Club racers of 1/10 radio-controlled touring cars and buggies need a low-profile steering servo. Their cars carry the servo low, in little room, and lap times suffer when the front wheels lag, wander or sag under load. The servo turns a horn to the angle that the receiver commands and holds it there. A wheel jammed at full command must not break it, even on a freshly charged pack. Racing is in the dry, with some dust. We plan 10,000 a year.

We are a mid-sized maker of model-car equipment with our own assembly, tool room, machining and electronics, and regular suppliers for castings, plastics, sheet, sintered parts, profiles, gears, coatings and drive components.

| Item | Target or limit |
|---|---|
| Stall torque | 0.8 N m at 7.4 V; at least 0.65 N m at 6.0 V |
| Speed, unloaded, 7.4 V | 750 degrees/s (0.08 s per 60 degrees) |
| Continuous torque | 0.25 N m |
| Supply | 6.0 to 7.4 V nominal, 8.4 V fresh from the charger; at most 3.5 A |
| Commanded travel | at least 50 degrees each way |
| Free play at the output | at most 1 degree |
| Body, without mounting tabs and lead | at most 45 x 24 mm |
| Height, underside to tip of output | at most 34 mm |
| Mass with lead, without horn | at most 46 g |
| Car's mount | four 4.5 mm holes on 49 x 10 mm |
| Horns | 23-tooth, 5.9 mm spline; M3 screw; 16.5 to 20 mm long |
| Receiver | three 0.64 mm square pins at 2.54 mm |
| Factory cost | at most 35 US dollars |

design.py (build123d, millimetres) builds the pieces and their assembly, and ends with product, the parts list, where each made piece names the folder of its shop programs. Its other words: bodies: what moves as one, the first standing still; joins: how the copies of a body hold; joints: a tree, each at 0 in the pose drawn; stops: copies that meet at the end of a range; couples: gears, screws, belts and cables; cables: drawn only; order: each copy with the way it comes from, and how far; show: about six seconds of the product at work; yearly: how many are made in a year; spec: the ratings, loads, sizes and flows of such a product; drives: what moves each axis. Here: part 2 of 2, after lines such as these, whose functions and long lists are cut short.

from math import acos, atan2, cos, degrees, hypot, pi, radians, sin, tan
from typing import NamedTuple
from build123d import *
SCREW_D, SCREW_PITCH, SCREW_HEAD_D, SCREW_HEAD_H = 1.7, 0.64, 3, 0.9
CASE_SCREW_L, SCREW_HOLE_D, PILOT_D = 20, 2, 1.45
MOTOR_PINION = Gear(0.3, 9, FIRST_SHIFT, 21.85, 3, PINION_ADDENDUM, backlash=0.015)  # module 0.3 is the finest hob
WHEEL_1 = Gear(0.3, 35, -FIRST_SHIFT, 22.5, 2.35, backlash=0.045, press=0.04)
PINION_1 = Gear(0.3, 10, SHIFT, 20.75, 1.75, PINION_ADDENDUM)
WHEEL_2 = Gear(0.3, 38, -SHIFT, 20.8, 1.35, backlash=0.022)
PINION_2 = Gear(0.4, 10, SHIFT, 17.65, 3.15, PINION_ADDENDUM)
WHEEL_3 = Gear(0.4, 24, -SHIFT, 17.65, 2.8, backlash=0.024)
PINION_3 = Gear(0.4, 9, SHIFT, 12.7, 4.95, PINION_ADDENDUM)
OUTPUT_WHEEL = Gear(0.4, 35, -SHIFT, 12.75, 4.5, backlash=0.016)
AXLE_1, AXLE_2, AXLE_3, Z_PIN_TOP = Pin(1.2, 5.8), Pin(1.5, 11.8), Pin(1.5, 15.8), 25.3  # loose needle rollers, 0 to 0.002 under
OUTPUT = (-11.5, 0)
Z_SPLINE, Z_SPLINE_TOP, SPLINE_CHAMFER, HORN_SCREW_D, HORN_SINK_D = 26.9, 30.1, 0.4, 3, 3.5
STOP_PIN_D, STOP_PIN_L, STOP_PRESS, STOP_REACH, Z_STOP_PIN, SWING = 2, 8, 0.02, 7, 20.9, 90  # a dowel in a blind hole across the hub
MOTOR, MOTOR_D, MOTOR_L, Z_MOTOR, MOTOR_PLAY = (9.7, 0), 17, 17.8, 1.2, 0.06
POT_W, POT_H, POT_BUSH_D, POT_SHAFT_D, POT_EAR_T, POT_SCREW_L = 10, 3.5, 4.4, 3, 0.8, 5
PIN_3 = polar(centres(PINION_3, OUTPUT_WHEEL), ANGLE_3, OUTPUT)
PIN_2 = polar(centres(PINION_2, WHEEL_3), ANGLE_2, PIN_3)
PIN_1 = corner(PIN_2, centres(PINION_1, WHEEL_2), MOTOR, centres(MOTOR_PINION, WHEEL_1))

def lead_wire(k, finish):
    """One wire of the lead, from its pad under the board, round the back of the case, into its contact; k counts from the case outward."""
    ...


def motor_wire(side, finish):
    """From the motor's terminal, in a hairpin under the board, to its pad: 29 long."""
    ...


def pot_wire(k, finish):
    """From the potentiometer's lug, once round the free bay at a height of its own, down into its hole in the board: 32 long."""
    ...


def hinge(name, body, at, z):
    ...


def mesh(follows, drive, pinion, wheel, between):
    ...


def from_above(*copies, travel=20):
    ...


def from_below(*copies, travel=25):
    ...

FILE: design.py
def screw(length, head="pan"):
    return {"bought": f"thread-forming {head} head screw for plastics {SCREW_D} x {length}, cross recess PH0", "material": "steel", "finish": "zinc steel",
            "threads": [{"male": True, "d": SCREW_D, "pitch": -SCREW_PITCH, "from": [0, 0, 0], "to": [0, 0, -length]}]}


def needle(axle):
    return {"bought": f"hardened and ground pin (loose needle, grade G2) {axle.d} x {axle.length}", "material": "bearing steel 100Cr6", "finish": "steel"}


CASE_BLACK = "#2e2e31 plastic"
MOTOR_UNIT = "coreless DC motor 17 x 17.8, 7.4 V 4.8 W, 2.7 ohm, 19100 rpm, 9.6 mN m and 2.7 A at stall, with varistor"
POT_UNIT = "servo potentiometer 5 kOhm, 10 mm square, 220 degrees, 0.5 mN m, flatted and split shaft"
PLUG_UNIT = "3-way servo plug, 2.54 pitch, keyed, gold crimp sockets 3 A"

product = {
    "name": "Low-profile digital steering servo",
    "yearly": 10000,
    "pieces": {
        "Top cover": {"folder": "top_cover", "material": "PBT-GF30", "finish": CASE_BLACK},
        "Gear deck": {"folder": "gear_deck", "material": "PBT-GF30", "finish": CASE_BLACK},
        "Middle case": {"folder": "middle_case", "material": "aluminium 6063-T6", "finish": "aluminium"},
        "Bottom cover": {"folder": "bottom_cover", "material": "PBT-GF30", "finish": CASE_BLACK},
        "Label": {"folder": "label", "material": "PET", "finish": "white plastic"},
        "Output gear": {"folder": "output_gear", "material": "aluminium 7075-T6", "finish": "aluminium"},
        "Third pinion": {"folder": "third_pinion", "material": "alloy steel 42CrMo4", "finish": "steel"},
        "Third wheel": {"folder": "third_wheel", "material": "brass C360", "finish": "brass"},
        "Second pinion": {"folder": "second_pinion", "material": "alloy steel 42CrMo4", "finish": "steel"},
        "Second wheel": {"folder": "second_wheel", "material": "brass C360", "finish": "brass"},
        "First pinion": {"folder": "first_pinion", "material": "brass C360", "finish": "brass"},
        "First wheel": {"folder": "first_wheel", "material": "acetal (POM)", "finish": "white plastic"},
        "Motor pinion": {"folder": "motor_pinion", "material": "brass C360", "finish": "brass"},
        "Control board": {"folder": "control_board", "material": "FR4", "finish": "green plastic"},
        "Insulating pad": {"folder": "insulating_pad", "material": "foam", "finish": "dark grey foam"},
        "Motor can": {"bought": MOTOR_UNIT, "material": "steel", "finish": "nickel", "grams": 13.9},
        "Motor shaft": {"bought": MOTOR_UNIT, "material": "steel", "finish": "steel", "grams": 0.14},
        "Potentiometer body": {"bought": POT_UNIT, "material": "PBT-GF30", "finish": "#1f7a55 plastic", "grams": 1},
        "Potentiometer shaft": {"bought": POT_UNIT, "material": "acetal (POM)", "finish": "black plastic", "grams": 0.1},
        "Upper bearing outer": {"bought": "ball bearing MR106ZZ 6 x 10 x 3", "material": "steel", "finish": "steel", "grams": 0.5},
        "Upper bearing inner": {"bought": "ball bearing MR106ZZ 6 x 10 x 3", "material": "steel", "finish": "steel", "grams": 0.2},
        "Lower bearing outer": {"bought": "ball bearing MR95 5 x 9 x 2.5", "material": "steel", "finish": "steel", "grams": 0.35},
        "Lower bearing inner": {"bought": "ball bearing MR95 5 x 9 x 2.5", "material": "steel", "finish": "steel", "grams": 0.15},
        "Short gear pin": needle(AXLE_1),
        "Middle gear pin": needle(AXLE_2),
        "Long gear pin": needle(AXLE_3),
        "Stop pin": {"bought": f"hardened and ground dowel pin ISO 8734 {STOP_PIN_D} x {STOP_PIN_L}", "material": "bearing steel 100Cr6", "finish": "steel"},
        "Case screw": screw(CASE_SCREW_L),
        "Potentiometer screw": screw(POT_SCREW_L, "low pan"),
        "Grommet": {"bought": "rubber grommet for a flat 3-wire servo lead", "material": "rubber NBR", "finish": "black rubber"},
        "Plug housing": {"bought": PLUG_UNIT, "material": "PBT-GF30", "finish": CASE_BLACK, "grams": 0.25},
        "Plug contact": {"bought": PLUG_UNIT, "material": "phosphor bronze", "finish": "gold", "grams": 0.08},
    },
    "bodies": {
        "case": ["Gear deck-1"],
        # The inner rings are a push fit and turn with the gear by friction; the potentiometer's shaft is keyed in its slot
        "output": ["Output gear-1", "Stop pin-1", "Upper bearing inner-1", "Lower bearing inner-1", "Potentiometer shaft-1"],
        "third gear": ["Third pinion-1", "Third wheel-1"],
        "second gear": ["Second pinion-1", "Second wheel-1"],
        "first gear": ["First pinion-1", "First wheel-1"],
        "rotor": ["Motor shaft-1", "Motor pinion-1"],
    },
    "joins": [
        ["Motor pinion-1", "Motor shaft-1", "press"],
        ["First wheel-1", "First pinion-1", "press"],
        ["Second wheel-1", "Second pinion-1", "press"],
        ["Third wheel-1", "Third pinion-1", "press"],
        ["Stop pin-1", "Output gear-1", "press"],
        # What is pressed into the two mouldings is also shut in from both ends once the case is closed
        ["Upper bearing outer-1", "Top cover-1", "press"],
        ["Lower bearing outer-1", "Gear deck-1", "press"],
        ["Short gear pin-1", "Gear deck-1", "press"],
        ["Long gear pin-1", "Gear deck-1", "press"],
        ["Middle gear pin-1", "Gear deck-1", "press"],
        ["Motor can-1", "Middle case-1", "glue"],
        ["Insulating pad-1", "Bottom cover-1", "glue"],
        ["Label-1", "Top cover-1", "glue"],
    ],
    "joints": [
        {**hinge("output", "output", OUTPUT, OUTPUT_WHEEL.z), "range": [-SWING, SWING]},
        hinge("third gear", "third gear", PIN_3, PINION_3.z),
        hinge("second gear", "second gear", PIN_2, PINION_2.z),
        hinge("first gear", "first gear", PIN_1, PINION_1.z),
        hinge("rotor", "rotor", MOTOR, MOTOR_PINION.z),
    ],
    "stops": [{"joint": "output", "at": side * SWING, "between": ["Stop pin-1", "Top cover-1"]} for side in (-1, 1)],
    "couples": [
        mesh("third gear", "output", PINION_3, OUTPUT_WHEEL, ["Third pinion-1", "Output gear-1"]),
        mesh("second gear", "third gear", PINION_2, WHEEL_3, ["Second pinion-1", "Third wheel-1"]),
        mesh("first gear", "second gear", PINION_1, WHEEL_2, ["First pinion-1", "Second wheel-1"]),
        mesh("rotor", "first gear", MOTOR_PINION, WHEEL_1, ["Motor pinion-1", "First wheel-1"]),
    ],
    # Through lead and bridge (0.2 ohm) and the gears (137.9 : 1, 75%) the motor gives 0.92 N m at stall and 830 degrees a second unloaded
    # on 7.4 V, and 0.74 N m and 670 on 6.0 V. It holds the rated torque for good, with 1.3 W of heat. There is no horn, and so no tool point.
    "drives": [{"joint": "output", "by": ["Motor can-1", "Motor shaft-1"], "rated": 0.25, "peak": 0.8, "speed": 750, "brake": False}],
    # Rails: VBAT, 6.0 to 7.4 V (8.4 V at most) and 2.9 A at most, from the receiver by the red and black wires to J1;
    #        +3V3, 10 mA, from the board's regulator, for the microcontroller and the potentiometer.
    # Command: the white wire, J1.3, to the microcontroller, which is programmed at four test pads. Its firmware (position loop,
    #          travel limit, less power at stall, stop when the pulses cease) is not part of this design
    # Motor: from the H-bridge by two wires at J2. Potentiometer: +3V3, wiper and ground by three wires at J3.
    # All five have slack, so that the board is soldered, and can be laid, beside the open case.
    "cables": [
        lead_wire(-1, "black plastic"), lead_wire(0, "#d8262c plastic"), lead_wire(1, "white plastic"),
        motor_wire(1, "#d8262c plastic"), motor_wire(-1, "black plastic"),
        pot_wire(-1, "black plastic"), pot_wire(0, "yellow plastic"), pot_wire(1, "#d8262c plastic"),
    ],
    "order": [
        {"put": ["Gear deck-1"]},
        from_above("Short gear pin-1", "Middle gear pin-1", "Long gear pin-1"),  # each to the floor of its seat
        from_above("Lower bearing outer-1", "Lower bearing inner-1"),
        from_below("Middle case-1"),
        {"group": "motor", "steps": [{"put": ["Motor can-1", "Motor shaft-1"]}, from_above("Motor pinion-1", travel=6)]},
        from_below("@motor"),
        {"group": "output", "steps": [{"put": ["Output gear-1"]}, {"put": ["Stop pin-1"], "from": [-1, 0, 0], "travel": 12}]},
        from_above("@output"),
        {"group": "third gear", "steps": [{"put": ["Third pinion-1"]}, from_above("Third wheel-1", travel=6)]},
        from_above("@third gear"),
        {"group": "second gear", "steps": [{"put": ["Second pinion-1"]}, from_above("Second wheel-1", travel=6)]},
        from_above("@second gear"),
        {"group": "first gear", "steps": [{"put": ["First pinion-1"]}, from_above("First wheel-1", travel=6)]},
        from_above("@first gear"),  # pins and teeth are greased as they go in; the grease is no piece
        {"group": "top", "steps": [{"put": ["Top cover-1"]}, from_below("Upper bearing outer-1", "Upper bearing inner-1")]},
        from_above("@top"),
        from_below("Potentiometer body-1", "Potentiometer shaft-1"),  # gear and shaft at mid-travel; the blade centres it before its screw is tightened
        from_below("Potentiometer screw-1"),
        from_below("Control board-1"),  # it is soldered beside the case, on its long wires, which fold as it goes in
        from_below("Grommet-1"),  # it is threaded on the lead before that is soldered, and comes in with the board
        {"group": "bottom", "steps": [{"put": ["Bottom cover-1"]}, from_above("Insulating pad-1", travel=6)]},
        from_below("@bottom"),
        from_below("Case screw-1", "Case screw-2", "Case screw-3", "Case screw-4"),
        from_above("Label-1"),
        from_above("Plug housing-1", "Plug contact-1", "Plug contact-2", "Plug contact-3"),  # they come crimped on the lead
    ],
    "show": [  # steering from lock to lock, within the 60 degrees each way that the controller commands
        {"move": {"output": 60}, "seconds": 1},
        {"move": {"output": -60}, "seconds": 1.6},
        {"move": {"output": 25}, "seconds": 1},
        {"move": {"output": -25}, "seconds": 0.7},
        {"move": {"output": 60}, "seconds": 0.9},
        {"move": {"output": 0}, "seconds": 0.8},
    ],
    "spec": {
        "grams": 41.2,
        "volts": 7.4,
        "mates": [["Output gear-1", "M3"]],
        "loads": [{"joint": "output", "newton_metres": 0.8}, {"on": "Output gear-1", "newtons": 49, "way": [0, 1, 0], "at": [*OUTPUT, Z_SPLINE_TOP]}],
    },
}
